Gearbox repairers and small gear shops want a horizontal hobbing machine for cutting splines and pinions on long shafts.
They cut one to fifty shafts at a time, often days away from the nearest service engineer.

1. Volume is 40 machines a year. Works cost is to stay under 90,000 euros each.
2. It cuts 10 to 40 teeth per shaft, straight up to 130 mm outside diameter. Helical teeth go up to 90 mm, at up to 15° of either hand.
3. A spline 1,500 mm long is cut in one chucking. Bars up to 90 mm thick may be longer than the machine.
4. Shafts may carry a 450 mm flange near the chuck, and 220 mm flanges anywhere along their length.
5. It takes the customers' own tooling:
   - hobs with a keyed 27 mm bore, 74 mm diameter, 70 mm long, up to module 3.5
   - 315 mm chucks on an ISO 702-1 A2-11 nose
   - Morse 5 centres
6. Hob speed is 20 to 200 rpm and feed 1 to 200 mm/min. A 20-tooth, module 3.5 spline 100 mm long takes at most 15 minutes. Running back over the full length takes at most 3 minutes.
7. Tooth spacing is within 0.03 mm on a 130 mm diameter.
8. With its doors shut, the machine fits in 4.4 x 1.9 x 2.2 m. It weighs at most 6 t dry, for the customers' cranes.
9. Supply is 400 V, 50 Hz, three-phase, fused at 25 A.
10. Nobody can reach a turning hob or chuck during the cut.
11. The customer's own fitter can set up and repair it with hand tools and trade bearings. No programming.

We are a machine-tool builder with our own machining, grinding, gear cutting, welding, painting and assembly. Foundries, forges, hardeners, platers, plastics moulders, sheet-metal shops and electrical wholesalers supply us.

## Design

## What the cut asks for

A 74 mm hob at 25 m/min turns at 108 rpm. A 20-tooth shaft then turns at 108/20 = 5.4 rpm, and 2 mm per turn gives 10.8 mm/min. With 23 mm of run-in, a 100 mm spline takes 123/10.8 = 11.4 minutes.

I rate the hob at 320 N·m. At its 37 mm radius that is 8.6 kN, or 560 N·m on a 130 mm shaft. The work drive is rated at 1,500 N·m and the feed at 20 kN.

A 450 mm flange needs 225 mm under the centre. I set 260 mm above the ways.

## Keeping hob and shaft in step over two metres

| Choice | Taken | Rejected, and why |
|---|---|---|
| Ratio | One motor and change gears | Two motors with an electronic gearbox: needs a controller that the customer's fitter can't repair, and costs more |
| Main motor | On the carriage; a splined shaft takes the motion to the headstock | In the headstock: 4 kW at 216 rpm puts 177 N·m through 2.3 m of shaft with a 36 mm root. It twists 1.8°, which is 0.03 mm at the teeth of a 35-tooth, 130 mm shaft |
| Hob | Upright, behind the work | Above the work: the head's weight would hang on the infeed screw |
| Guides | Flat hardened strips, gibs | Profile rails: their speed is wasted at 0.9 m/min, and wear can't be taken up with a gib screw |

With the motor on the carriage, the long shaft carries only the work's share. With 35 teeth on 130 mm that is 560/70 = 8 N·m before friction, and about 0.001 mm at the teeth.

For helical teeth, a differential in the headstock adds a turn taken from the lead screw through a second set of change gears. For straight teeth it is locked.

## A head that tilts while it drives

The hob must lean by the helix plus its own lead, about 18°. Power enters along the swivel axis, so the mitre gears stay in mesh at any angle up to 45° each way. A worm with a lead angle of 4.2° (2.5/34) holds the head while its four T-bolts are slack.

The last reduction, 18/72, sits at the hob. The mitres before it carry only 320/4 = 80 N·m. The hob runs between two taper bearings above and a bronze bush below, because an overhung arbor would bend under 8.6 kN.

## Indexing the shaft

The index wheel has 48 teeth of module 5, so its pitch diameter is 240 mm. Its errors shrink to 130/240 of their size at the largest work. One bearing of the worm sits in an eccentric, which sets the backlash.

The spindle's 102 mm bore passes the 90 mm bar. Two-row roller bearings carry it, with a pair of thrust bearings near the nose.

## A feed that crawls and runs back

A 60 x 12.7 mm screw is driven through a 1:40 worm and two gear ranges. At 1,430 rpm the slow range gives 227 mm/min and the fast range 908.

The 3 kW motor delivers 20 N·m, which is up to 800 N·m behind the worm. So the inverter limits thrust to 30 kN, and a brass pin shears at an estimated 40 kN in the slow range. With the nut 2.57 m from the thrust bearings, the 47 mm root buckles at about 75 kN (π²EI/L²).

Infeed is by hand crank, 0.1 mm a stroke. That saves a motor axis.

## Forty a year: foam patterns, bar and sheet

| Pieces | Material | Process |
|---|---|---|
| Bed, saddle, column | Cast iron GJL-300 | Full-mould casting, stress-relieved, portal-milled |
| Headstock, head body, hob slide, tailstock | Cast iron | Full-mould casting, stress-relieved, milled and bored |
| Change gear door | Aluminium A356 | Full-mould casting, milled |
| Ways | Steel C45 | Milled, induction-hardened, ground |
| Work and hob spindles, worms | Nitriding steel 31CrMoV9 | Turned, nitrided, ground |
| Spur and mitre gears | 16MnCr5 | Turned, hobbed or milled, case-hardened |
| Index wheel, feed wheel, nuts | Bronze CuSn12 | Turned or milled, then teeth milled or thread cut |
| Lead screw, spline shaft | 42CrMo4 | Turned on long lathes; splines milled |
| Most bearing caps, the cartridges | Cast iron | Turned from continuous-cast bar |
| Hood, cabinet | Steel DC01 | Laser-cut, bent, welded |
| Guard frame | Steel S235 | Sawn tube, welded |

Foam patterns suit forty castings a year. They need no draft, and the bed's chip rooms and coolant tank come out in one piece. The ways are separate strips, so they can be hardened and replaced without touching the bed. Most case-hardened shoulders get 0.8 mm radii against quench cracks.

Motors, inverters, pumps, bearings, belts, chuck, centre, switchgear, energy chain and levelling wedges are bought.

## Order of building

1. Level the bed and fit the ways.
2. Build the headstock, bolt it on, align it by a test bar, and ream the dowel holes through both castings.
3. Fit the lead screw, then the carriage with column, transfer box and head.
4. Thread the splined shaft through the transfer box.
5. Add tailstock, guard frame, hood and cabinet, then wire, fill and cut a test spline.

## Check against the brief

The model that follows doesn't yet have the changes called for under 2, 10 and 11. All of them hold up its release.

1. **Cost: not costed.** All pieces and hours must be priced against the 90,000 euros before release. Change gears, hand infeed, foam patterns and bar-turned caps serve it.
2. **Teeth: diameters met, tooth counts by ratio only.**
   - The hob's housing stands 62 mm in front of its axis, against the hob's 37. At the lowest hob setting this limits straight work to about 150 mm and 15° helices to about 109 mm.
   - The gears follow 24/teeth: 72/48 x 64/40 for 10 teeth, 48/80 x 48/48 for 40. Only the set for 20 is fitted. The rest are extras, and each set must still be laid out. Helical work also needs gears for its lead, and left-handed teeth a second stud with an idler. To cut all that is asked, every machine must come with these gears and the stud, which adds to its cost.
3. **Length: met.** About 1,730 mm, from the head's nearest approach to the jaws (468) to the centre's tip (2,205). The tailstock must stand at its far end. The bore is 102 mm.
4. **Flanges: met.** There is 260 mm above the ways and 159 mm above the carriage's cover, with the hob drawn back. The carriage can't pass under a 450 mm flange, so a straight spline starts about 210 mm from it. For 15° helices it can be 280 mm, because the gear case leans toward the flange.
5. **Tooling: met.** Nose, centre and arbor are to the sizes given.
6. **Speeds:**
   - Hob: met, 18 to 224 rpm.
   - Feed: top met at 227 mm/min. The crawl at 1 mm/min is to be tested, since the motor then turns at 6 rpm.
   - Spline: 11.4 minutes, met.
   - Return: 2,000/908 = 2.2 minutes, met.
7. **Spacing: to be tested.** The worm's 0.05 mm backlash is 0.027 mm at 130 mm diameter. That leaves 0.003 mm for the errors of wheel and worm, so their tolerances must be worked out before release, and the eccentric set with care to a smaller backlash that fits them.
8. **Size: met**, about 3.95 x 1.72 x 1.97 m. **Mass:** estimated at 5.2 t dry, to be weighed.
9. **Supply: met.** Rated currents add up to 16.4 A.
10. **Guarding: missed.** The hob starts only with the hood over the cut and the chuck guard shut. But the hood is open at its ends and under its front edge, and the chuck guard ends 21 mm short of the chuck's body. Both must be extended. The hob has no brake, so its longest run-down time, from 224 rpm with no cut, must be measured too. Hood and chuck guard need locks that stay shut for at least that time after a stop.
11. **Repair: met for job set-up and rolling bearings.** Jobs are set by gears and dogs, and the rolling bearings are catalogue types. Two of the bronze bushes, 40 x 48 and 80 x 90 mm, are catalogue sizes, to be cut to length and drilled. The differential's flanged bushes and the change gear sleeves are our own parts. Plain catalogue bushes with loose washers and spacers must replace the first, and steel sleeves lined with catalogue bushes, on thinner studs, the second. The inverters are exchanged whole, and a new one needs its settings keyed in. That is programming, so both inverters must be types that load their settings from a plug-in memory.

I accept three burdens on the operator. Fifteen ball oilers need oil every shift. The feed range is changed only at standstill. To take out the hob arbor, the head must be swung to 45° and the slide raised.

design.py (build123d, millimetres) builds the pieces and their assembly, and ends with product, the parts list, where each made piece names the folder of its shop programs. Its other words: bodies: what moves as one, the first standing still; joins: how the copies of a body hold; joints: a tree, each at 0 in the pose drawn; stops: copies that meet at the end of a range; loops: pins that close a linkage; couples: gears, screws, belts and cables; followers: pushed along until they touch; cables: drawn only; order: each copy with the way it comes from, and how far; show: about six seconds of the product at work; bends: pressed aside as the other moves; yearly: how many are made in a year; spec: the ratings, loads, sizes and flows of such a product; drives: what moves each axis; tools: tool points with their payload; harnesses: wires and cables with their ends, holds and runs, cut to length; fills: oil, gas, sand, potting or vacuum in a vessel, not drawn; tolerances: datums, sizes and fits that matter, by piece. Part 1 of 12:

FILE: design.py
"""Horizontal spline hobbing machine, 250 x 2000, with its hobbing head.

x runs along the bed from the headstock's face, y back from the work axis, z up from the floor.
Round pieces, covers and bought units stand on their own axis. Castings and frames are drawn from the datum of
their module: the machine's origin, or for all that rides on the carriage the point under the hob's plane.
"""

from collections import defaultdict
from contextlib import contextmanager
from math import acos, atan2, ceil, cos, degrees, dist, hypot, pi, radians, sin, tan
from typing import NamedTuple

from build123d import *


# ======================================================================================================================
# Features
# ======================================================================================================================
LEFT, RIGHT, FRONT, BACK, DOWN, UP = (Vector(v) for v in ((-1, 0, 0), (1, 0, 0), (0, -1, 0), (0, 1, 0), (0, 0, -1), (0, 0, 1)))
ADD, CUT, KEEP = Mode.ADD, Mode.SUBTRACT, Mode.INTERSECT
STANDING = (Align.CENTER, Align.CENTER, Align.MIN)
HERE, FLIP, DRAFT, TICK = Location(), Rot(180, 0, 0), 1.5, 0.35
SKETCH_PLANES = {"X": (Plane.YZ, RIGHT), "Y": (Plane.XZ, BACK), "Z": (Plane.XY, UP)}


def facing(way, origin):
    """A place whose z points that way."""
    return Location(Plane(origin, x_dir=BACK if abs(Vector(way).X) > 0.999 else Vector(way).cross(RIGHT).cross(Vector(way)), z_dir=way))


def along(axis, centre, start=0):
    """A place on a line parallel to the axis; centre is (y, z), (x, z) or (x, y)."""
    plane, way = SKETCH_PLANES[axis]
    return facing(way, plane.from_local_coords(tuple(centre)) + way * start)


def lift(z):
    return Pos(0, 0, z)


def about(middle, width):
    return middle - width / 2, middle + width / 2


def inset(span, by):
    return span[0] + by, span[1] - by


def polar(radius, angle, centre=(0, 0)):
    return centre[0] + radius * cos(radians(angle)), centre[1] + radius * sin(radians(angle))


def circle_of(diameter, count, start=0):
    return [polar(diameter / 2, start + k * 360 / count) for k in range(count)]


def grid(us, vs):
    return [(u, v) for u in us for v in vs]


def rectangle(u, v, radius=0):
    return [(u[0], v[0], radius), (u[1], v[0], radius), (u[1], v[1], radius), (u[0], v[1], radius)]


def centred(size, radius=0):
    return rectangle(about(0, size[0]), about(0, size[1]), radius)


def third_corner(a, from_a, b, from_b):
    """The point at those distances from a and b, left of the line from a to b."""
    base = dist(a, b)
    return polar(from_a, degrees(atan2(b[1] - a[1], b[0] - a[0]) + acos((from_a**2 + base**2 - from_b**2) / (2 * from_a * base))), a)


def outline(points):
    """A sketch through corners (u, v) or (u, v, radius)."""
    with BuildSketch() as sketch:
        Polygon(*[p[:2] for p in points], align=None)
        for u, v, *radius in points:
            if any(radius):
                fillet(sketch.vertices().sort_by_distance((u, v, 0))[0], radius[0])
    return sketch.sketch


def prism(axis, section, span, mode=ADD):
    """Extrudes a sketch or a list of corners over a span of the axis."""
    plane, way = SKETCH_PLANES[axis]
    sketch = outline(section) if isinstance(section, list) else section
    extrude(Pos(way * span[0]) * (plane * sketch), amount=span[1] - span[0], dir=way, mode=mode)


def drafted(axis, section, parting, ends, mode=ADD):
    """Extrudes from the parting to each end, with the draft of a sand casting."""
    plane, way = SKETCH_PLANES[axis]
    sketch = outline(section) if isinstance(section, list) else section
    for end in ends:
        face = (Pos(way * parting) * (plane * sketch)).face()
        extrude(face if face.normal_at().dot(way) * (end - parting) > 0 else -face, amount=abs(end - parting), taper=DRAFT, mode=mode)


def inside_corners(part):
    """The sharp edges at which two faces meet in a hollow."""
    faces_at = defaultdict(list)
    for face in part.faces():
        for edge in face.edges():
            faces_at[edge].append(face)
    steps = {edge: faces[0].normal_at(edge @ 0.5) - faces[-1].normal_at(edge @ 0.5) for edge, faces in faces_at.items()}
    return ShapeList(edge for edge, step in steps.items() if step.length > 0.5 and part.is_inside(edge @ 0.5 + step * 0.2))


def block(x, y, z, mode=ADD):
    with Locations((min(x), min(y), min(z))):
        Box(abs(x[1] - x[0]), abs(y[1] - y[0]), abs(z[1] - z[0]), align=Align.MIN, mode=mode)


def panel(place, size, radius, span, mode=ADD):
    extrude(place * lift(span[0]) * outline(centred(size, radius)), amount=span[1] - span[0], mode=mode)


def rounds(places, diameter, span, mode=ADD):
    """A cylinder over a span of each place's z."""
    with Locations(*[place * lift(min(span)) for place in places]):
        Cylinder(diameter / 2, abs(span[1] - span[0]), align=STANDING, mode=mode)


def cut_holes(holes):
    """Cuts holes of several sizes, each given as place, diameter and span, as one feature."""
    add([Solid.make_cylinder(diameter / 2, abs(span[1] - span[0]), Plane(place * lift(min(span)))) for place, diameter, span in holes], mode=CUT)


def boss(axis, centre, diameter, span):
    rounds([along(axis, centre)], diameter, span)


def bore(axis, centre, diameter, span):
    rounds([along(axis, centre)], diameter, span, CUT)


def disc(diameter, span, mode=ADD):
    rounds([HERE], diameter, span, mode)


def turned(profile, place=HERE, mode=ADD):
    """Revolves corners (r, z) or (r, z, radius) about the place's z."""
    revolve(place * (Plane.XZ * outline(profile)), Axis(place), mode=mode)


def stepped(start, steps, hole=0, edge=1):
    """A turned bar from z = start; steps are (diameter, z where it ends), and both ends are chamfered."""
    profile, z = [], start
    for diameter, end in steps:
        profile += [(diameter / 2, z), (diameter / 2, end)]
        z = end
    first, last = profile[0][0], profile[-1][0]
    turned([(hole / 2, start), (first - edge, start), (first, start + edge), *profile[1:-1], (last, z - edge), (last - edge, z), (hole / 2, z)])


def round_roots(*corners):
    """Fillets the corners (diameter, z) in which a seat, hub or bore meets a face, so that they don't crack in the quench."""
    circles = edges().filter_by(GeomType.CIRCLE)
    fillet([edge for edge in circles if any(dist((2 * edge.radius, edge.arc_center.Z), corner) < 0.005 for corner in corners)], ROOT)


def lead_ins(diameter, span, edge=1):
    """Chamfers both mouths of a bore."""
    for z, way in zip(span, (1, -1)):
        turned([(0, z), (diameter / 2 + edge, z), (diameter / 2, z + way * edge), (0, z + way * edge)], mode=CUT)


def ring_lead_in(diameter, mouth, way):
    """The outline (r, z) of the cone that leads an O-ring into a bore, which goes that way from its mouth: ISO 3601-2."""
    length, angle = RING_LEAD_IN
    return [(0, mouth), (diameter / 2 + length * tan(radians(angle)), mouth), (diameter / 2, mouth + way * length), (0, mouth + way * length)]


def hexagon(flats, span, mode=ADD):
    prism("Z", circle_of(flats / cos(pi / 6), 6), span, mode)


def folded(line, thickness, radius=None):
    """The section of a sheet that is bent along this middle line."""
    radius, points, sides = radius or 1.5 * thickness, [Vector(p) for p in line], ([], [])
    ways = [(b - a).normalized() for a, b in zip(points, points[1:])]
    for point, before, after in zip(points, ways[:1] + ways, ways + ways[-1:]):
        out, turn = UP.cross(before + after) / (1 + before.dot(after)) * thickness / 2, before.cross(after).Z
        for side, sign in zip(sides, (1, -1)):
            corner = point + out * sign
            side.append((corner.X, corner.Y, 0 if abs(turn) < 1e-9 else radius + thickness * (turn * sign < 0)))
    return sides[0] + sides[1][::-1]


def bent_bar(points, diameter, radius, hole=0):
    """Sweeps a rod or tube through the points, with bends of that radius."""
    with BuildLine() as path:
        FilletPolyline(*points, radius=radius)
    with BuildSketch(Plane(points[0], z_dir=Vector(points[1]) - Vector(points[0]))) as section:
        Circle(diameter / 2)
        if hole:
            Circle(hole / 2, mode=CUT)
    sweep(section.sketch, path.wire())


def ticks(radius, z, length, angles, lean=0):
    """Engraves the strokes of a scale on a cylinder, or on a cone that leans in by that angle."""
    with Locations(*[Rot(0, 0, angle) * Pos(radius, 0, z) * Rot(0, -lean, 0) * Rot(0, 0, 45) for angle in angles]):
        Box(TICK * 2**0.5, TICK * 2**0.5, length, mode=CUT)


# Metric screws: pitch, clearance hole, cap head, its socket, counterbore, hexagon's flats, hexagon head, nut
class Metric(NamedTuple):
    pitch: float
    clear: float
    cap: float
    socket: float
    counterbore: float
    flats: float
    head: float
    nut: float


METRIC = {
    4: Metric(0.7, 4.5, 7, 3, 8, 7, 2.8, 3.2),
    5: Metric(0.8, 5.5, 8.5, 4, 10, 8, 3.5, 4.7),
    6: Metric(1, 6.6, 10, 5, 11, 10, 4, 5.2),
    8: Metric(1.25, 9, 13, 6, 15, 13, 5.3, 6.8),
    10: Metric(1.5, 11, 16, 8, 18, 16, 6.4, 8.4),
    12: Metric(1.75, 13.5, 18, 10, 20, 18, 7.5, 10.8),
    16: Metric(2, 17.5, 24, 14, 26, 24, 10, 14.8),
    20: Metric(2.5, 22, 30, 17, 33, 30, 12.5, 18),
    24: Metric(3, 26, 36, 19, 40, 36, 15, 21.5),
}
BUTTON_HEADS = {4: (7.6, 2.2, 2.5), 5: (9.5, 2.75, 3), 6: (10.5, 3.3, 4)}
SCREW_LENGTHS = {  # what the stores keep
    "Button": {4: (8,), 5: (10, 16), 6: (10,)},
    "Cap": {4: (30,), 6: (16, 20, 30), 8: (16, 20, 35, 60), 10: (25, 35), 12: (30, 90), 20: (40,)},
    "Hex": {12: (40, 60), 16: (55, 100), 24: (70,)},
}


class Screws(NamedTuple):
    """A set of screws. Each seat lies in the joint face, with z toward the head; grip is what the head clamps."""

    seats: list
    size: int
    grip: float
    kind: str = "Cap"
    behind: float = 0  # thickness between the joint face and a nut; none if the hole is tapped
    spare: float = 0  # further length, for a setting or a second nut

    @property
    def length(self):
        needed = self.behind + METRIC[self.size].nut + METRIC[self.size].pitch if self.behind else 1.25 * self.size
        return next(n for n in SCREW_LENGTHS[self.kind][self.size] if n >= self.grip + needed + self.spare)

    @property
    def thread_depth(self):
        return self.length - self.grip + 2 * METRIC[self.size].pitch

    def at(self, *places):
        return self._replace(seats=[place * seat for place in places for seat in self.seats])


def screws(points, *words, **more):
    """Screws in the plane z = 0 of a cover or flange."""
    return Screws([Pos(*point) for point in points], *words, **more)


def screws_on(way, level, points, *words, **more):
    """Screws whose heads look that way, in the joint face at that coordinate."""
    axis = "XYZ"[[abs(v) for v in way].index(1)]
    return Screws([facing(way, along(axis, point, level).position) for point in points], *words, **more)


def drill(*sets, sunk=0):
    """Clearance holes, with counterbores that reach so far above the head's seat."""
    cut_holes((seat, METRIC[one.size].clear, (0, one.grip)) for one in sets for seat in one.seats)
    if sunk:
        cut_holes((seat, METRIC[one.size].counterbore, (one.grip, one.grip + sunk)) for one in sets for seat in one.seats)


def tap(*sets):
    """The holes in the piece that the screws go into: tapped, or clear where a nut follows."""
    clear = [(seat, METRIC[one.size].clear, (-one.behind, 0)) for one in sets if one.behind for seat in one.seats]
    cut_holes(clear + [(seat, one.size, (one.grip - one.length - 3 * METRIC[one.size].pitch, 0)) for one in sets if not one.behind for seat in one.seats])


def thread(male, diameter, span, place=HERE, pitch=None):
    ends = [list((place * lift(z)).position) for z in span]
    return {"male": male, "d": diameter, "pitch": pitch or METRIC[diameter].pitch, "from": ends[0], "to": ends[1]}


# Gearing: 20 degree involute teeth, the first of them on +x
PRESSURE_ANGLE, BACKLASH = radians(20), 0.2
MODULE, GEAR_WIDTH = 3, 30
MITRE_TEETH, MITRE_HUB = 26, (28, 58)  # the hub's faces, measured from the apex
SHAFT_D, COLLAR_D, KEY_LENGTH, RING_WIDTH = 30, 36, 25, 1.5
SEAT = 0.01  # k6 under bearings and keyed gears, N9 in key seats
SLIDING_SEAT = SHAFT_D - 0.02  # g6 under change gears, which go on and off by hand
PIN_FIT, CUP_FIT, PRESS_FIT = 0.02, 0.01, 0.08  # undersize dowel reamers; K7 round outer rings; u8 on turned seats
BUSH_CLOSURE = 0.06  # a bronze bush is bored so much larger, and comes to size as it is pressed in
RING_LEAD_IN, EDGE_BREAK = (3, 20), 0.4  # length and angle at the mouth of an O-ring's bore; the chamfer on long milled edges
SEAT_6206 = 62  # J7: the outer rings stand still, are pushed in, and can float
ROOT, KEYWAY_CORNER, BEARING_EDGE = 0.8, 0.5, 1  # radii at hardened shoulders and in keyways and spline grooves; the chamfer of a bearing's bore
KEYS = {20: (6, 6, 3.5, 2.8), 27: (7, 7, 4.3, 2.8), 28: (8, 7, 4, 3.3), 30: (8, 7, 4, 3.3), 45: (8, 7, 4, 3.3), 65: (18, 11, 7, 4.4), 80: (8, 7, 4, 3.3), 130: (20, 8, 5, 3.2)}  # width, height, in shaft, in hub; hollow shafts have low keys
CIRCLIPS = {18: (17, 1.2, 22), 20: (19, 1.2, 23.4), 30: (28.6, RING_WIDTH, 37), 50: (47, 2, 59), 65: (62, 2.5, 76)}  # DIN 471: groove, thickness, outside
BORE_CIRCLIPS = {62: (65, 2, 54)}  # DIN 472: groove, thickness, inside
LIP_SEALS = {30: (52, 7), 36: (52, 7), 50: (72, 8), 62: (90, 10), 110: (130, 12)}  # DIN 3760: housing, width
RING_NUTS = {6: (30, 45, 7, 1.5, 43), 8: (40, 58, 9, 1.5, 85), 10: (50, 70, 11, 1.5, 150), 24: (120, 155, 20, 2, 1080), 26: (130, 165, 21, 2, 1250), 28: (140, 180, 22, 2, 1560)}  # KM: thread, outside, width, pitch, grams
SMALL_SPLINE, LARGE_SPLINE, HOB_SPLINE = (6, 26, 30, 6), (8, 36, 42, 7), (6, 36, 42, 8)  # ISO 14, the last DIN 5472: count, root, outside, width


class Shaft(NamedTuple):
    """A 30 mm gear shaft: its ends, the middles of its keys, where each circlip begins, its collar, the reliefs between its seats, and where its seat for change gears ends."""

    span: tuple
    keys: tuple = ()
    rings: tuple = ()
    collar: tuple = ()
    necks: tuple = ()
    sliding: tuple = ()


def flank(module, teeth, backlash):
    """Radius and half angle of a tooth at its root, where the involute starts, at the pitch circle and at its tip."""
    pitch = module * teeth / 2
    base, root = pitch * cos(PRESSURE_ANGLE), pitch - 1.25 * module

    def half(radius):
        roll = acos(min(base / radius, 1))
        return degrees((pi * module - backlash) / (4 * pitch) + tan(PRESSURE_ANGLE) - PRESSURE_ANGLE - tan(roll) + roll)

    return [(r, half(r)) for r in (root, max(base, pitch - 0.9 * module), pitch, pitch + module)]


def gear_section(module, teeth, backlash=BACKLASH, root=0):
    lines, side = [], flank(module, teeth, backlash)
    for k in range(teeth):
        rising, falling = ([polar(r, k * 360 / teeth + sign * half) for r, half in side] for sign in (-1, 1))
        following = polar(side[0][0], (k + 1) * 360 / teeth - side[0][1])
        lines += [Edge.make_line(*rising[:2]), Edge.make_three_point_arc(*rising[1:]), Edge.make_line(rising[3], falling[3])]
        lines += [Edge.make_three_point_arc(*falling[:0:-1]), Edge.make_line(falling[1], falling[0]), Edge.make_line(falling[0], following)]
    section = Face(Wire(lines))
    return section.fillet_2d(root, section.vertices().group_by(SortBy.DISTANCE, tol_digits=3)[0]) if root else section


def helical_teeth(module, teeth, worm_d, span):
    """Right-handed teeth at the lead angle of a worm that is turned by hand."""
    width = span[1] - span[0]
    twist = degrees(width * module / worm_d / (module * teeth / 2))
    section = lift(span[0]) * Rot(0, 0, -twist / 2) * gear_section(module, teeth)
    add(Solid.extrude_linear_with_rotation(section, (0, 0, span[0]), (0, 0, width), twist))


def worm_wheel_rim(module, teeth, width):
    """The outline (r, z) of a worm wheel's blank, with the throat in which the worm lies."""
    centre, throat, outside = (module * teeth + WORM_D) / 2, WORM_D / 2 - module, module * (teeth + 3) / 2
    with BuildSketch() as rim:
        add(outline(rectangle((0, outside), about(0, width))))
        with Locations((centre, 0)):
            Circle(throat, mode=CUT)
    return rim.sketch


def worm_wheel_teeth(module, teeth, width, backlash, hand=1):
    """A throated wheel centred on z = 0; its flanks are the envelope of the right-handed (1) or left-handed (-1) worm."""
    pitch, tip, slope = module * teeth / 2, WORM_D / 2 + 1.2 * module, tan(PRESSURE_ANGLE)
    centre, half = pitch + WORM_D / 2, (pi * module - BACKLASH) / 4 + backlash / 2

    def on_flank(radius, z, side, root):
        angles = []
        for roll in (acos(root / radius) * k / 100 for k in range(-100, 101)):
            depth = centre - radius * cos(roll)
            thread_face = hand * module / 2 * atan2(z, depth) + side * (half - (hypot(depth, z) - WORM_D / 2) * slope)
            angles.append(side * (roll - (radius * sin(roll) - thread_face) / pitch))
        return Vector(*polar(radius, side * degrees(max(angles))), z)

    def gap(z):
        root, top = centre - (tip**2 - z**2) ** 0.5, pitch + 1.6 * module
        left, right = ([on_flank(root + (top - root) * (k / 8) ** 2, z, side, root) for k in range(9)] for side in (-1, 1))
        return Wire([Edge.make_spline(left, parameters=range(9)), Edge.make_line(left[-1], right[-1]), Edge.make_spline(right[::-1], parameters=range(9)), Edge.make_line(right[0], left[0])])

    revolve(Plane.XZ * worm_wheel_rim(module, teeth, width), Axis.Z)
    cutter = Solid.make_loft([gap((width / 2 + 0.2) * k / 3) for k in range(-3, 4)])
    with PolarLocations(0, teeth, 180 / teeth):
        add(cutter, mode=CUT)


def mitre_teeth(hub_d):
    """A mitre gear with its apex at the origin and its hub toward +z."""
    pitch, slant = MODULE * MITRE_TEETH / 2, sin(pi / 4)
    cone = pitch / slant

    def on_cone(height, share=1.0):
        return share * (pitch + height * slant), share * (pitch - height * slant)

    heel, toe = on_cone(-2.5 * MODULE), MITRE_HUB[0] / on_cone(-1.25 * MODULE)[1]
    turned([(0, MITRE_HUB[0]), on_cone(MODULE, MITRE_HUB[0] / on_cone(MODULE)[1]), on_cone(MODULE), heel, (hub_d / 2, heel[1], ROOT), (hub_d / 2, MITRE_HUB[1]), (0, MITRE_HUB[1])])
    virtual = MITRE_TEETH / slant
    side = [polar(r, 180 / virtual - half) for r, half in flank(MODULE, virtual, 1.5 * BACKLASH)]
    side = [side[0], side[2], (2 * side[3][0] - side[2][0], 2 * side[3][1] - side[2][1])]
    gap = [(*on_cone(u - cone), v) for u, v in side + [(u, -v) for u, v in side[::-1]]]
    cutter = Solid.make_loft([Wire.make_polygon([Vector(r, v, z) * share for r, z, v in gap]) for share in (toe - 0.02, 1.02)], ruled=True)
    with PolarLocations(0, MITRE_TEETH, 180 / MITRE_TEETH):
        add(cutter, mode=CUT)


def helical_groove(section, lead, turns, left=False):
    """Cuts a groove of this section (r, z), which passes +x at z = 0, over a range of whole turns."""
    path = Edge.make_helix(lead, lead, section[0][0], lefthand=left)
    end = Face(Wire.make_polygon([(r, 0, z) for r, z in section]))
    walls = Solid.sweep(end, Wire([path]), is_frenet=True).faces().filter_by(GeomType.PLANE, reverse=True)
    add(Solid(Shell([lift(k * lead) * wall for k in turns for wall in walls] + [lift(k * lead) * end for k in (turns.start, turns.stop)])), mode=CUT)


def trapezoid(pitch_radius, inner, outer, width, angle):
    """The section of a thread's groove that is so wide at the pitch radius."""
    narrow, wide = (width / 2 + (r - pitch_radius) * tan(radians(angle)) for r in (inner, outer))
    return [(inner, -narrow), (outer, -wide), (outer, wide), (inner, narrow)]


def worm_groove(module, diameter):
    return trapezoid(diameter / 2, diameter / 2 - 1.2 * module, diameter / 2 + module + 0.3, (pi * module + BACKLASH) / 2, 20)


def worm_thread(module, diameter, length, hand=1):
    reach = int(length / 2 / (pi * module)) + 2
    helical_groove(worm_groove(module, diameter), pi * module, range(-reach, reach), left=hand < 0)


def spline_section(spline, play=0.0):
    """The hole in a hub, which centres on the root; its grooves clear the tips of the splines."""
    count, root, outside, width = spline
    with BuildSketch() as section:
        with PolarLocations(outside / 4 + 0.25, count):
            RectangleRounded(outside / 2, width - play, KEYWAY_CORNER)
        Circle((root - play) / 2)
    return section.sketch


def spline_form(spline):
    """What the form cutter leaves of a shaft: the root, and splines whose tips it chamfers."""
    count, root, outside, width = spline
    half = (width - 0.06) / 2
    tip = ((outside / 2) ** 2 - half**2) ** 0.5
    side = [(0, half), (tip - EDGE_BREAK, half), (tip + 2 * EDGE_BREAK, half - 3 * EDGE_BREAK)]
    with BuildSketch() as section:
        with PolarLocations(0, count):
            Polygon(*[(u, -v) for u, v in side], *side[::-1], align=None)
        Circle((root - 0.06) / 2)
    return section.sketch


def cut_splines(spline, span):
    with BuildSketch() as gaps:
        Circle(spline[2] / 2 + 1)
        add(spline_form(spline), mode=CUT)
    prism("Z", gaps.sketch, span, CUT)


def spline_root(spline):
    """The flat floor between two splines: its distance from the axis, and its width."""
    count, root, _, width = spline
    floor = 0.95 * root / 2
    return floor, 2 * floor * tan(pi / count) - (width - 0.06) / cos(pi / count)


def milled_splines(span, spline=SMALL_SPLINE):
    """Six splines over the span; each gap runs out round."""
    floor, width = spline_root(spline)
    gap = extrude(Pos(floor, 0, sum(span) / 2) * (Plane.YZ * key_section(width, span[1] - span[0] + width)), amount=spline[2] / 2 + 0.4 - floor, taper=-30, mode=Mode.PRIVATE)
    with PolarLocations(0, spline[0], 30):
        add(gap, mode=CUT)


def key_section(width, length):
    with BuildSketch() as section:
        SlotOverall(length, width, rotation=90)
    return section.sketch


def milled_slot(floor, middle, size, angle=0, corner=0):
    """A round-ended slot (width, length, height) along z, whose floor lies so far from the axis."""
    room = extrude(Pos(floor, 0, middle) * (Plane.YZ * key_section(*size[:2])), amount=size[2], mode=Mode.PRIVATE).solid()
    add(Rot(0, 0, angle) * (room.fillet(corner, room.edges().group_by(Axis.X)[0]) if corner else room), mode=CUT)


def key_seat(diameter, middle, length=KEY_LENGTH, angle=0, corner=0):
    width, height, deep, _ = KEYS[diameter]
    milled_slot(diameter / 2 - deep, middle, (width - SEAT, length, height), angle, corner)


def keyway_section(diameter):
    width, _, _, deep = KEYS[diameter]
    return [(0, -width / 2), *[(diameter / 2 + deep, v, KEYWAY_CORNER) for v in about(0, width)], (0, width / 2)]


def keyed_bore(diameter, span, angles=(0,)):
    disc(diameter, span, CUT)
    for angle in angles:
        prism("Z", Rot(0, 0, angle) * outline(keyway_section(diameter)), span, CUT)


def ring_grooves(starts, diameter=SHAFT_D):
    groove, width, _ = CIRCLIPS[diameter]
    for z in starts:
        turned(rectangle((groove / 2, diameter / 2 + 1), (z, z + width)), mode=CUT)


def bore_ring_groove(start, diameter=62):
    groove, width, _ = BORE_CIRCLIPS[diameter]
    disc(groove, (start, start + width), CUT)


def thread_relief(diameter, pitch, shoulder, side=-1):
    turned(rectangle((diameter / 2 - 0.75 * pitch, diameter / 2 + 0.01), sorted((shoulder, shoulder + side * 2 * pitch))), mode=CUT)


def ring_nut_relief(number, start, shoulder):
    diameter, _, _, pitch, _ = RING_NUTS[number]
    thread_relief(diameter, pitch, shoulder, -1 if shoulder > start else 1)


def seats_and_grooves(shaft):
    for middle in shaft.keys:
        key_seat(SHAFT_D, middle)
    ring_grooves(shaft.rings)
    for start, end in shaft.necks:
        turned([(SHAFT_D / 2 + 0.2, start), (SHAFT_D / 2 - 0.3, start + 2), (SHAFT_D / 2 - 0.3, end - 2), (SHAFT_D / 2 + 0.2, end)], mode=CUT)


def gear_shaft(shaft):
    collar = [(SHAFT_D + SEAT, shaft.collar[0]), (COLLAR_D, shaft.collar[1])] if shaft.collar else []
    stepped(shaft.span[0], [*[(SLIDING_SEAT, end) for end in shaft.sliding], *collar, (SHAFT_D + SEAT, shaft.span[1])])
    seats_and_grooves(shaft)


def beside(start, width=GEAR_WIDTH):
    """Where the circlips on both sides of a hub begin."""
    return start - RING_WIDTH, start + width


def centres(*teeth):
    return MODULE * sum(teeth) / 2


def seen_from(place, point):
    """The angle of a point about a place's z, and the way that the rim runs there."""
    local = Plane(place).to_local_coords(point)
    return degrees(atan2(local.Y, local.X)), Plane(place).z_dir.cross(point - place.position)


def meshing_turn(driver, driver_teeth, driven, driven_teeth, contact=None):
    """The turn that puts the driven gear's teeth into the driver's gaps; mitre gears name a point of contact."""
    contact = (driver.position + driven.position) / 2 if contact is None else contact
    (first, first_way), (second, second_way) = seen_from(driver, contact), seen_from(driven, contact)
    sense = 1 if first_way.dot(second_way) > 0 else -1
    return (second + sense * (180 - first * driver_teeth) / driven_teeth) % (360 / driven_teeth)


def meshed(driver, driver_teeth, driven, driven_teeth):
    return driven * Rot(0, 0, meshing_turn(driver, driver_teeth, driven, driven_teeth))


def mitre_on(shaft, apex, hub_side):
    """The place of a mitre gear on a shaft, with its hub toward +z (1) or -z (-1) of the apex."""
    return shaft * lift(apex) * (HERE if hub_side > 0 else FLIP)


def mitred(driver, shaft, apex, hub_side):
    """The shaft, turned so that its mitre gear meshes with the driving one."""
    driven = mitre_on(shaft, apex, hub_side)
    contact = driver.position + Plane(driver).z_dir + Plane(driven).z_dir
    return shaft * Rot(0, 0, hub_side * meshing_turn(driver, MITRE_TEETH, driven, MITRE_TEETH, contact))


def worm_turn(worm, wheel, teeth, hand=1):
    """The turn that puts a tooth of the wheel into the worm's groove."""
    hub = (wheel * lift(Plane(wheel).to_local_coords(worm.position).Z)).position
    (groove, _), (angle, way) = seen_from(worm, hub), seen_from(wheel, worm.position)
    return (angle + (hand if way.dot(Plane(worm).z_dir) > 0 else -hand) * groove / teeth) % (360 / teeth)


# Materials and finishes. Cut edges that are drawn square are broken 0.2 to 0.4 by hand before painting or fitting
IRON, WAY_IRON, ALLOY, BAR_ALLOY, BRONZE = "cast iron", "cast iron GJL-300", "aluminium A356", "aluminium 6061-T6", "bronze CuSn12"
MILD, SHEET, C45, CASE_STEEL, TOUGH = "mild steel S235", "steel DC01", "steel C45", "case-hardening steel 16MnCr5", "alloy steel 42CrMo4"
NITRIDING = "nitriding steel 31CrMoV9"
NITRILE, PIPE_STEEL = "rubber NBR", MILD
PAINT, BRIGHT, GROUND, BLACKENED, BLACK = "#dcdcd2 paint", "steel", "ground steel", "blackened steel", "black plastic"
PIECES = {}


def made(name, material, finish, **more):
    """Enters the piece that the function builds in the list of pieces."""

    def enter(function):
        PIECES[name] = {"folder": function.__name__.removeprefix("make_"), "material": material, "finish": finish, **more}
        return function

    return enter


def bought(name, sold_as, material, finish, grams, **more):
    def enter(function):
        PIECES[name] = {"bought": sold_as, "material": material, "finish": finish, "grams": grams, **more}
        return function

    return enter


# ======================================================================================================================
# Sizes
# ======================================================================================================================
BASE_Z, WAY_Z, CENTRE_HEIGHT = 60, 785, 260
AXIS_Z = WAY_Z + CENTRE_HEIGHT
WORK_AXIS = (0, AXIS_Z)
PLAY = 0.05  # on sliding faces
END_PLAY = 0.2  # of a hand screw, between its collar and its pinned hub
GASKET_SHEET, GASKET = 1, 0.8  # as cut and as squeezed

# ---- Bed
BED_X, BED_Y, BED_WALL = (25, 2840), (-85, 600), 25
WAYS_FROM, WAY_ROOT = 75, WAY_Z - 25
WAYS = [(-125, -45), (30, 90), (350, 410), (550, 630)]  # the front pair carries the tailstock
WAY_MIDDLE = (WAYS_FROM + BED_X[1]) / 2
# Hardened strips: a tongue locates each in a groove of the bed, and an inlay that is ground flush covers its screws
TONGUE, TONGUE_LINES, TONGUE_RELIEF = (16, 4), (-8, 8), 0.5  # the groove is deeper than the tongue, so that the strip bears on its sole
INLAY_BAR, WAY_INLAY, INLAY_GLUE = (20, 5), (19.8, 4.8), 0.1  # as bought and as ground; the film of epoxy on each side
WAY_HOLES = [screws(grid([WAY_MIDDLE + 380 * (k - 3.5) for k in range(8)], (v,)), 10, 12).at(lift(-TONGUE[1])) for v in TONGUE_LINES]
WAY_PLACES = [Pos(0, sum(span) / 2, WAY_ROOT) for span in WAYS]
WAY_SCREWS = [WAY_HOLES[0].at(WAY_PLACES[0], WAY_PLACES[3]), WAY_HOLES[1].at(*WAY_PLACES[1:3])]
WAY_GROOVES = [rectangle(about(seat.position.Y, TONGUE[0]), (seat.position.Z - TONGUE_RELIEF, WAY_ROOT)) for fixing in WAY_SCREWS for seat in fixing.seats[::8]]
TROUGH_Z, CHIP_FLOOR, JOINT_TOP = 672, (245, 265), 640
BED_BAYS = [(55, 220), (240, 890), (910, 1390), (1410, 1940), (1960, 2610), (2630, 2815)]  # between the ribs
POCKET_X, POCKET_DEPTH = 65, 80
BED_POCKETS = [((POCKET_X, 172), (475, 622)), ((POCKET_X, 197), (95, 222)), ((2665, 2800), (95, 200))]
JOINT_BOLTS = screws_on(RIGHT, BED_X[0], grid(inset(BED_Y, 42), (165, 560)), 24, POCKET_X - BED_X[0], "Hex")
JOINT_PINS = [facing(RIGHT, (BED_X[0], y, 500)) for y in inset(BED_Y, 42)]
BED_FEET = grid((140, 2735), inset(BED_Y, 40))
HEADSTOCK_FEET = [(-400, -225), (-240, 806)]  # the headstock's weight falls between them
BED_ANCHORS = screws_on(UP, BASE_Z, BED_FEET, 16, 35, "Hex")
HATCH_SIZE, HATCH_OPENING, HATCH_FLOOR = (336, 244), (296, 204), 8
HATCH_GRIP, HATCH_GRIP_WIDTH = [(84, 16), (80, 34, 12), (48, 56, 2), (43, 49, 2), (72, 29, 6), (74, 16)], 112
HATCHES = [facing(FRONT, (x, BED_Y[0], 384)) for x in (660, 1714)]
LIFTING_HOLE, LIFTING_HOLES = 100, [(376, 352), (2348, 352)]
DOG_RAIL_X, DOG_RAIL_Y, DOG_Z = (172, 2325), -105, 598
DOG_SLOT_FROM, DOG_SLOT = 262, [(DOG_RAIL_Y + deep, DOG_Z + side * half) for side in (1, -1) for deep, half in [(0, 5 + EDGE_BREAK), (EDGE_BREAK, 5), (9, 5), (9, 8.5), (17, 8.5)][::side]]  # T-slot 10
CLAMP_ROOM = rectangle((-62, 47), (730, WAY_ROOT))  # under the front ways, for the tailstock's clamp plate
DOGS = [facing(FRONT, (x, DOG_RAIL_Y, DOG_Z)) for x in (282, 480)]  # the first keeps the switch pressed as far as the buffer
DOG_SCREW = screws([(34, 0, -9)], 6, 12.5)
SUMP_X, SUMP_BACK, SUMP_TOP, SUMP_WALL = (2020, 2260), 800, 280, 18
COOLANT_PUMP = Pos(2140, 705, SUMP_TOP)
PUMP_SCREWS, PUMP_OUTLET, COOLANT_BORE, NIPPLE_BORE = screws(circle_of(115, 4, 45), 6, 10), facing(LEFT, (-70, 0, 29)), 12, 8  # 5 L/min of cutting oil reach the nozzle
WAY_DRAINS = [Pos(sum(bay) / 2, (near[1] + far[0]) / 2, z) for bay in BED_BAYS for (near, far), z in ((WAYS[:2], CLAMP_ROOM[0][1]), (WAYS[2:], WAY_ROOT))]
TANK_DRAIN, TANK_GLASS = (facing(BACK, (x, SUMP_BACK, z)) for x, z in ((2200, BASE_Z + 30), (2080, 165)))
CHIP_BASKETS = [Pos(sum(bay) / 2, 400, CHIP_FLOOR[1]) for bay in BED_BAYS]  # the coolant drains through them

# ---- Lead screw: 60 x 1/2 inch, left-handed
LEAD_AXIS, LEAD_D, LEAD, LEAD_TURNS = (260, 750), 60, 12.7, 192
LEAD_JOINT, LEAD_FROM, LEAD_LENGTH = 200, 290, LEAD * LEAD_TURNS  # its plain end is pinned on the headstock's journal
LEAD_RUN_OUT, SPIGOT_D, SPIGOT_LENGTH, SPIGOT_PINS = (46, 20), 32, 50, (14, 34)
THRUST_HOUSING, THRUST_LENGTH, THRUST_PAIR, THRUST_PILOT, JOURNAL_D = along("X", LEAD_AXIS), 62, 52, 90, 62
THRUST_SCREWS = screws(circle_of(142, 6), 10, 11)
END_BRACKET = along("X", LEAD_AXIS, BED_X[1])
END_BRACKET_SCREWS = screws(grid((-50, 50), (-100, -150)), 12, 12)
SPLINE_AXIS = (740, AXIS_Z - centres(36, 48) - centres(48, 72))  # behind the bed
SPLINE_BEARING_X = 2700
SPLINE_BRACKET_SCREWS = screws_on(BACK, BED_Y[1], grid(about(SPLINE_BEARING_X + 8, 80), (620, 680)), 12, 15)

# ---- Headstock
HEADSTOCK_X, HEADSTOCK_Y, HEADSTOCK_TOP, HEADSTOCK_WALL = (-705, 0), (-280, 850), 1290, 25
PARTITION = (-600, -570)  # between the change gears and the oil room
OIL_ROOM_X, OIL_ROOM_Y, OIL_ROOM_Z = (PARTITION[1], -HEADSTOCK_WALL), inset(HEADSTOCK_Y, HEADSTOCK_WALL), (82, 1268)
RIB_X = (-280, -257)
LID_X, LID_Y = (-590, -20), (-140, 540)
LID_SCREWS = screws_on(UP, HEADSTOCK_TOP, grid(inset(LID_X, 22), (-115, 200, 515)), 8, 10)
LID_OPENING, LID_TOP = rectangle(inset(LID_X, 45), inset(LID_Y, 45), 30), HEADSTOCK_TOP + 20
LID_EYES = [Pos(sum(LID_X) / 2, y, LID_TOP) for y in inset(LID_Y, 26)]  # M10 for eye bolts
HEADSTOCK_EYES = [Pos(x, y, HEADSTOCK_TOP) for x, y in grid((-560, -70), (-200, 780))]  # M20 for eye bolts
BREATHER = Pos(-45, -30, LID_TOP)
BREATHER_WAY = rectangle((-100, -37), about(BREATHER.position.Y, 16), 7)  # under the lid
REAR_COVER, REAR_COVER_SIZE = facing(BACK, (-300, HEADSTOCK_Y[1], 870)), (540, 700)
REAR_COVER_SCREWS = screws(grid((-255, 255), (-335, -110, 110, 335)) + [(0, -335), (0, 335)], 8, 8 + GASKET)
SIDE_COVER, SIDE_COVER_SIZE = facing(RIGHT, (0, -143, 820)), (192, 164)
SIDE_COVER_SCREWS = screws(grid((-78, 78), (-66, 66)), 5, 5 + GASKET, "Button")
REAR_OPENING, SIDE_OPENING = [size - 60 for size in REAR_COVER_SIZE], [size - 56 for size in SIDE_COVER_SIZE]
ROUND_COVER = facing(FRONT, (-624, HEADSTOCK_Y[0], 666))
ROUND_COVER_SCREWS = screws(circle_of(102, 3, 90), 5, 5, "Button")
MAKERS_PLATE = facing(FRONT, (-618, HEADSTOCK_Y[0], 1185))
MAKERS_PLATE_SCREWS = screws(grid((-39, 39), (-53, 53)), 4, 3, "Button")
STOP_STATION = facing(FRONT, (-510, HEADSTOCK_Y[0], 1197))
STOP_STATION_SCREWS = screws(grid((-35, 35), (-35, 35)), 4, 22)
DUCT_Y, DUCT_Z = (160, 845), (1234, 1266)
DUCT_SCREWS = screws_on(RIGHT, 0, grid((200, 500, 800), (1250,)), 4, 2, "Button")

# Front cover and its controls
COVER_X, COVER_Z, COVER_FACE, COVER_CREASE, COVER_BROW = (-545, -16), (192, 1118), -374, 883, -325
PANEL_FACE, PLATE_FACE, PAD_FACE, COVER_WALL = -380, -392, -396, 12
COVER_SCREWS = screws_on(FRONT, HEADSTOCK_Y[0], grid(inset(COVER_X, 20), (216, 531, 787, 1096)) + [(-280, 216)], 8, 25)
PLATE_X, PLATE_Z = (-426, -106), (262, 632)
COVER_OPENING, PLATE_OPENING = rectangle(inset(COVER_X, 45), inset(COVER_Z, 55), 30), rectangle(inset(PLATE_X, 38), inset(PLATE_Z, 40), 20)
COVER_EYE = Pos(sum(COVER_X) / 2, HEADSTOCK_Y[0] - 22, COVER_Z[1])  # M10 for an eye bolt
PLATE_SCREWS = screws_on(FRONT, PANEL_FACE, grid(inset(PLATE_X, 20), inset(PLATE_Z, 22)), 8, 4 + GASKET)
SELECTOR_AXIS, SELECTOR_THROW, SELECTOR_SWING = (-216, 504), 42, 90
SELECTOR_PAD = rectangle(about(SELECTOR_AXIS[0], 176), (398, 608), 20)
SELECTOR = facing(FRONT, along("Y", SELECTOR_AXIS, PAD_FACE).position)
SELECTOR_LEVERS = [lift(52) * Rot(0, 0, angle) * Rot(0, 68, 0) * lift(16) for angle in (33, 147)]
SELECTOR_LEVER_LENGTH, SELECTOR_PIN = 178, polar(SELECTOR_THROW, 90 + SELECTOR_SWING / 2)
SELECTOR_WEB_Y = (335, 360)
O_RING, O_RING_Z = (16, 2), -15  # in the selector plate's bore, squeezed by a fifth
SWITCH_HUBS = {  # place of each small lever's hub, with x toward the lever
    "cycle lever": facing(FRONT, (-374, PANEL_FACE, 716)) * Rot(0, 0, 150),
    "rate lever": facing(FRONT, (-454, PANEL_FACE, 492)) * Rot(0, 0, 80),
    "feed lever": facing(FRONT, (-64, PANEL_FACE, 825)) * Rot(0, 0, 10),
}
HUB_LEVER, HUB_STEM, HUB_SWING, HUB_PIN_R = lift(22) * Rot(0, 70, 0) * lift(8), 30, 30, 18
SELECTOR_SCALE, RATE_SCALE = (68, 9.4, 16, range(0, 360, 15), degrees(atan2(30, 18))), (46.5, 7.5, 9, range(0, 360, 30), degrees(atan2(11, 9)))
HUB_NOTCHES, SELECTOR_NOTCHES, HUB_GROOVE, HUB_SOCKET = (-HUB_SWING, 0, HUB_SWING), (-SELECTOR_SWING, -SELECTOR_SWING / 2, 0), (6.1, 5), (14, 12)
STOP_PIN_DEPTH = 24
HUB_BOSS, SWITCH_SPACER, SWITCH_BODY = 54, 18, 44
SWITCH_SEAT, SWITCH_SCREWS = lift(-HUB_STEM) * FLIP, screws([(0, -22), (0, 22)], 4, SWITCH_SPACER + 4)
BALL_PROUD = 1.04  # of a plunger's ball in its notch
INDEX_PLATE, MARK_PLATE = ((68, 28), (-22, 0, 22)), ((42, 20), (0,))  # size, and where the marks lie
INDEX_PLATES = [facing(FRONT, (-374, PANEL_FACE, 779)), facing(FRONT, (-515, PANEL_FACE, 478)) * Rot(0, 0, 90)]
MARK_PLATES = [facing(FRONT, (-460, PANEL_FACE, 750)), facing(RIGHT, (COVER_X[1], -295, 825)) * Rot(0, 0, 90)]
SELECTOR_MARK = facing(FRONT, (SELECTOR_AXIS[0], PAD_FACE, 594))
SIGHT_GLASS, FILLER_PLUG = facing(FRONT, (-159, PANEL_FACE, 712)), facing(FRONT, (-459, PANEL_FACE, 713))
TOP_DIAL = facing(FRONT, (-98, HEADSTOCK_Y[0], 1192))
CAP_SCREWS, FLANGE_FLATS = screws(circle_of(136, 4, 45), 6, 5), 142
WORM_CAP_SCREWS = screws(circle_of(94, 3, 90), 4, 2, "Button")
FEED_LEVER_END = lift(95) * Rot(0, -62, 0) * lift(62)
FEED_LEVER_WAY = [(0, 0, 0), (0, 0, 95), (FEED_LEVER_END * lift(14)).position]

# Change gear door and chuck guard
DOOR_X, DOOR_Z = (-737, -706), (528, 1272)
DOOR_HINGES = [Pos(HEADSTOCK_X[0] - 0.5, HEADSTOCK_Y[0] - 8, z) for z in (652, 1110)]
HINGE_SCREWS = [screws_on(way, -6.5 * way.X, grid((21,), (12 * way.X, 34 * way.X)), 5, 3, "Button") for way in (LEFT, RIGHT)]  # in the casting, in the door
DOOR_SWING, DOOR_WALL = 188, 8
DOOR_LOCK = facing(LEFT, (DOOR_X[0] + 20, 772, 800)) * Rot(0, 0, 180)  # in a dish; its cam turns behind a pin in the rear wall
DOOR_STRIKER = facing(BACK, (DOOR_LOCK.position.X + 25, HEADSTOCK_Y[1], DOOR_LOCK.position.Z))
GUARD_X, GUARD_FRONT, GUARD_Z = (6, 180), -228, (977, 1224)
GUARD_PIVOT, GUARD_SWING, GUARD_KNUCKLE = (120, 1208), 111, 116.6
GUARD_KNOB = facing(FRONT, (156, GUARD_FRONT, 998))
GUARD_SWITCH, GUARD_SENSOR = facing(FRONT, (19, GUARD_FRONT, 1008)), facing(RIGHT, (0, GUARD_FRONT - 15, 1008))
GUARD_REST = facing(RIGHT, (-15, 0, GUARD_Z[1] - 7))
GUARD_SWITCH_SCREWS = screws([(0, -20), (0, 20)], 4, 22, behind=2)
DOOR_SWITCH, DOOR_SENSOR = facing(RIGHT, (DOOR_X[1], 795, 700)), facing(FRONT, (DOOR_X[1] + 15, 818, 700))
DOOR_SWITCH_SCREWS = GUARD_SWITCH_SCREWS._replace(behind=0)
GUARD_KNOB_SCREW = Screws([GUARD_KNOB * FLIP], 6, 2, "Button")

# Work spindle and index drive
SPINDLE_BORE, NOSE_X, CHUCK_X, CHUCK_LENGTH, NOSE_BOSS = 102, 165, 201, 94, 100
NOSE_TAPER, NOSE_HEIGHT, NOSE_CIRCLE = 196.869, 18, 235  # ISO 702-1 A2-11
SPINDLE_SEAT = 0.03  # m5 under the bearings
NOSE_CAP = along("X", WORK_AXIS, NOSE_BOSS)
NOSE_CAP_SCREWS = screws(circle_of(262, 6), 10, 9)
NOSE_KEY_HOLE = Rot(0, 0, 15) * NOSE_CAP_SCREWS.seats[0]  # a key reaches the nose cap's screws through the spindle's flange
BACK_PLATE_SCREWS = screws(circle_of(NOSE_CIRCLE, 6), 20, 15)
JACKING_HOLES = [Pos(*point) for point in circle_of(271, 4, 45)]  # push the back plate off the taper
CHUCK_SCREWS = screws(circle_of(286, 3, 30), 12, 75)
BUTTON_D, BUTTON_DEPTH = 28.6, 12
DRIVE_BUTTON, *NOSE_HOLES = (Pos(*point) for point in circle_of(NOSE_CIRCLE, 12, 90))
INDEX_MODULE, INDEX_TEETH, WORM_D, INDEX_X = 5, 48, 50, -272
WORM_Z = AXIS_Z + (INDEX_MODULE * INDEX_TEETH + WORM_D) / 2
INDEX_HAND = -1  # with a left-handed worm the work rolls with a right-handed hob
INDEX_WIDTH, INDEX_BACKLASH = 36, 0.05
WHEEL_HUB, WHEEL_KEYS, WHEEL_KEY_LENGTH = about(INDEX_X, 70), (0, 180), 63
SPINDLE_THREADS = {120: (PARTITION[0] - 25, PARTITION[0]), 130: (WHEEL_HUB[0] - 25, WHEEL_HUB[0]), 140: (-70, -43)}  # under the ring nuts
# A hook spanner swings through 60 degrees under the inner ring nuts, and is worked through the front opening.
SPINDLE_NUTS = {24: SPINDLE_THREADS[120], 26: (PARTITION[0] + 46, WHEEL_HUB[0]), 28: (WHEEL_HUB[1], -43)}  # where each nut goes on, and its shoulder
FRONT_BEARING_BORES = [(225 - CUP_FIT, 44), (208, 40), (182, 13), (150, -12)]  # from the nose to that x
REAR_BEARING_BORES = [(180 - CUP_FIT, PARTITION[0] + 46), (168, PARTITION[0] + 50)]  # the outer ring lies between this shoulder and the cap
SPINDLE_CAP, SPINDLE_CAP_SCREWS = along("X", WORK_AXIS, PARTITION[0]) * FLIP, screws(circle_of(208, 6), 8, 10)
NOSE_OIL_R, TAIL_OIL_R = 127, 101  # the oil holes beside the spindle's bearings
WORM_CAP = facing(FRONT, (INDEX_X, HEADSTOCK_Y[0], WORM_Z))
INDEX_AXIS = (620, WORM_Z)
DIFFERENTIAL_AXIS, DIFFERENTIAL_X = polar(centres(48, 48), 120, SPLINE_AXIS), -150
CAGE_WINDOW = centred((2 * (MITRE_HUB[1] + PLAY), 2 * (MITRE_HUB[1] + 1)), 11)
PLANET_PIN, PLANET_BORE, PLANET_WASHER = (25, 156), 31, 2
PIN_GALLERY, PIN_OUTLETS = (8, 30), (14, 42)  # the oil falls into the planet pin, and leaves it so far from the middle: toward the teeth, and under each gear
PIN_OIL_HOLES = [along("X", (0, PLANET_PIN[1] / 2 + side * z), PLANET_PIN[0] / 2) for z in PIN_OUTLETS for side in (-1, 1)]
HELIX_AXIS = polar(centres(72, 36), 180, DIFFERENTIAL_AXIS)
CHANGE_GEARS = (72, 60, 48, 48)  # a/b x c/d = 24 / teeth: set for 20 teeth
STUD_AXIS = third_corner(DIFFERENTIAL_AXIS, centres(*CHANGE_GEARS[:2]), INDEX_AXIS, centres(*CHANGE_GEARS[2:]))
QUADRANT_PLATE, QUADRANT_TOOLING = 18, [(40, 50), (110, 60), (215, 65)]
STUD_SLOT = ((135, 0), (200, 0))  # its middle and one end; a second stud with an idler goes in it for a left-handed hob or helix
QUADRANT_X = (PARTITION[0] - QUADRANT_PLATE, PARTITION[0])
HELIX_GEARS = (36, 72, 48)  # a/b x c/d = 25.4 x teeth / lead; for straight teeth the lock takes the place of d
HELIX_STUD_AXIS = third_corner(LEAD_AXIS, centres(*HELIX_GEARS[:2]), HELIX_AXIS, centres(HELIX_GEARS[2], 72))
QUADRANT, HELIX_QUADRANT = (along("X", pivot) * Rot(0, 0, degrees(atan2(stud[1] - pivot[1], stud[0] - pivot[0]))) for pivot, stud in ((INDEX_AXIS, STUD_AXIS), (LEAD_AXIS, HELIX_STUD_AXIS)))
QUADRANT_REACH, QUADRANT_SPREAD, QUADRANT_HOLE, STUD_D, STUD_FLATS = 180, 38, 50, 18, 30
QUADRANT_BOLTS = [Screws([place * Pos(*polar(QUADRANT_REACH, hand * QUADRANT_SPREAD), PARTITION[0]) * FLIP], 16, QUADRANT_PLATE + 3, "Hex") for place, hand in ((QUADRANT, -1), (HELIX_QUADRANT, 1))]
INNER_GEARS_X, OUTER_GEARS_X, INPUT_GEARS_X, CAGE_GEAR_X = -660, -690, -57, -255
CAGE_SEAT, CAGE_SHOULDER, CAGE_KEY = 80, 136, CAGE_GEAR_X - DIFFERENTIAL_X + GEAR_WIDTH / 2 - 1
SLEEVE_KEYS = [x + GEAR_WIDTH / 2 for x in (INNER_GEARS_X, OUTER_GEARS_X)]
STUD_OILER, STUD_OIL_WAY = lift(OUTER_GEARS_X - 12) * FLIP, 46
PARTITION_BEARING_X, RIB_BEARING_X, WALL_BEARING_X = PARTITION[0] + 13, RIB_X[0] + 4, -27
PARTITION_RINGS, BLIND_END = beside(PARTITION_BEARING_X, 16), PARTITION_BEARING_X - 5
CARTRIDGE_D, CARTRIDGE_FLANGE, CARTRIDGE_LENGTH, CARTRIDGE_CIRCLE = 76, (108, 10), 35, 92
CARTRIDGE_SCREWS = screws(circle_of(CARTRIDGE_CIRCLE, 4, 45), 6, 4).at(lift(CARTRIDGE_FLANGE[1]) * FLIP)

INPUT_CAP, INPUT_CAP_SCREWS = along("X", DIFFERENTIAL_AXIS), screws(circle_of(110, 4, 45), 6, 10)
SEAL_CAP, WALL_CAP_SCREWS = along("X", SPLINE_AXIS), screws(circle_of(82, 4, 45), 6, 10)
WORM_BEARINGS_Y, WORM_STEADY_Y, WORM_TAIL_Y = (-258, -228), 118, INDEX_AXIS[0] - 74  # the thrust pair, the bearing beside the wheel, and the one at the mitre gear
WORM_BRACKET_Y = (WORM_STEADY_Y - 6, WORM_STEADY_Y + 22)
# The bearing beside the wheel lies in an eccentric. Turned through the lid's opening, it sets the index worm's backlash by 0.1 each way.
STEADY_D, STEADY_THROW, STEADY_COLLAR = 76, 0.25, (90, 12)
STEADY_AXIS = (INDEX_X - STEADY_THROW, WORM_Z)
STEADY, STEADY_SCREW = along("Y", STEADY_AXIS, WORM_BRACKET_Y[1]), Pos(STEADY_AXIS[0], sum(WORM_BRACKET_Y) / 2, WORM_Z + STEADY_D / 2)
TOMMY_HOLES = [Rot(0, 0, angle) * facing(RIGHT, (STEADY_COLLAR[0] / 2, 0, STEADY_COLLAR[1] / 2)) for angle in range(30, 360, 60)]
WORM_SHAFT = Shaft((-274, INDEX_AXIS[0] - 23), (INDEX_AXIS[0] - 43,), (INDEX_AXIS[0] - 28, WORM_STEADY_Y + 16, WORM_TAIL_Y - RING_WIDTH), necks=[(WORM_STEADY_Y + 24, WORM_TAIL_Y - 8)])
INDEX_SHAFT = Shaft((OUTER_GEARS_X - 6, INDEX_X - 23), (OUTER_GEARS_X + 15, INDEX_X - 43), (*beside(OUTER_GEARS_X), *beside(INDEX_X - 74, 46), *PARTITION_RINGS), necks=[(PARTITION[1] + 8, INDEX_X - 82)], sliding=PARTITION[:1])
SUN_SHAFT = Shaft((INNER_GEARS_X - 6, DIFFERENTIAL_X - 23), (INNER_GEARS_X + 15,), (*beside(INNER_GEARS_X), DIFFERENTIAL_X - 28, PARTITION_RINGS[0]), (PARTITION_BEARING_X + 16, DIFFERENTIAL_X - 74), sliding=PARTITION[:1])
INPUT_SHAFT = Shaft((DIFFERENTIAL_X + 23, -11), (INPUT_GEARS_X + 15,), (DIFFERENTIAL_X + 26.5, INPUT_GEARS_X - RING_WIDTH, DIFFERENTIAL_X + 74))
HELIX_SHAFT = Shaft((OUTER_GEARS_X - 6, CAGE_GEAR_X + 36), (*SLEEVE_KEYS, PARTITION[0] - 15, CAGE_GEAR_X + 15), (*beside(CAGE_GEAR_X), *beside(OUTER_GEARS_X), INNER_GEARS_X + GEAR_WIDTH, *PARTITION_RINGS), necks=[(PARTITION[1] + 8, RIB_X[0])], sliding=PARTITION[:1])
HELIX_LOCK_SCREWS = screws(circle_of(CARTRIDGE_CIRCLE, 2, 90), 6, 22)  # in the cartridge's two jacking holes

# Feed drive
FEED_MOTOR_AXIS, FEED_MOTOR_Z = (-328, 715), 1270
FEED_MOTOR = along("Z", FEED_MOTOR_AXIS, FEED_MOTOR_Z)
FEED_MOTOR_SCREWS = screws(circle_of(215, 4, 45), 12, 13)
FEED_TEETH, FEED_WIDTH, COUPLING_SCREW = 40, 26, facing(LEFT, (-SHAFT_D / 2 - 12, 0, -20))
FEED_AXIS = (FEED_MOTOR_AXIS[1] - (MODULE * FEED_TEETH + WORM_D) / 2, 700)
RANGE_AXIS = third_corner(FEED_AXIS, centres(72, 72), LEAD_AXIS, centres(36, 72))
FEED_GEARS_X, SLOW_GEARS_X, FORK_GROOVE, RANGE_SEAT = -560, -190, 24, 45
RANGE_SHIFT = 2 * SELECTOR_THROW * sin(radians(SELECTOR_SWING / 2))  # the slow pair parts after 26 and the fast pair meets after 33: the middle notch is neutral
CRANK_D, TOOTH_LEAD_IN = 2 * (SELECTOR_THROW + 10), (2, 7)
FAST_GEAR_X = SLOW_GEARS_X + GEAR_WIDTH + FORK_GROOVE + round(RANGE_SHIFT)
FEED_BEARINGS_Z = (FEED_AXIS[1] - 76, FEED_AXIS[1] + 60)
FEED_CAP, FEED_CAP_SCREWS, FEED_CAP_D = along("Z", FEED_MOTOR_AXIS, FEED_BEARINGS_Z[1] + 32), screws(circle_of(80, 2, 90), 8, 10), 98
SHEAR_PIN_D, SHEAR_PIN_Z, FEED_HUB_D, FEED_HUB = 4.5, -26, 55, (-35, 15)  # the brass pin parts at 110 N m: 40 kN at the nut in the slow range
FEED_WORM_SHAFT = Shaft((-82, 505), (487,), beside(-76, 152), necks=[(84, 462)])  # from the middle of the worm
FEED_SHAFT = Shaft((BLIND_END, RIB_X[1] - 2), (FEED_GEARS_X + 15,), (*beside(FEED_GEARS_X), *beside(FEED_MOTOR_AXIS[0] + FEED_HUB[0], FEED_HUB[1] - FEED_HUB[0]), *PARTITION_RINGS), necks=[(FEED_GEARS_X + 38, FEED_MOTOR_AXIS[0] + FEED_HUB[0] - 8)])
RANGE_SHAFT = Shaft((BLIND_END, -11), (FEED_GEARS_X + 15,), (*beside(FEED_GEARS_X), *PARTITION_RINGS), necks=[(FEED_GEARS_X + 38, SLOW_GEARS_X - 30)])
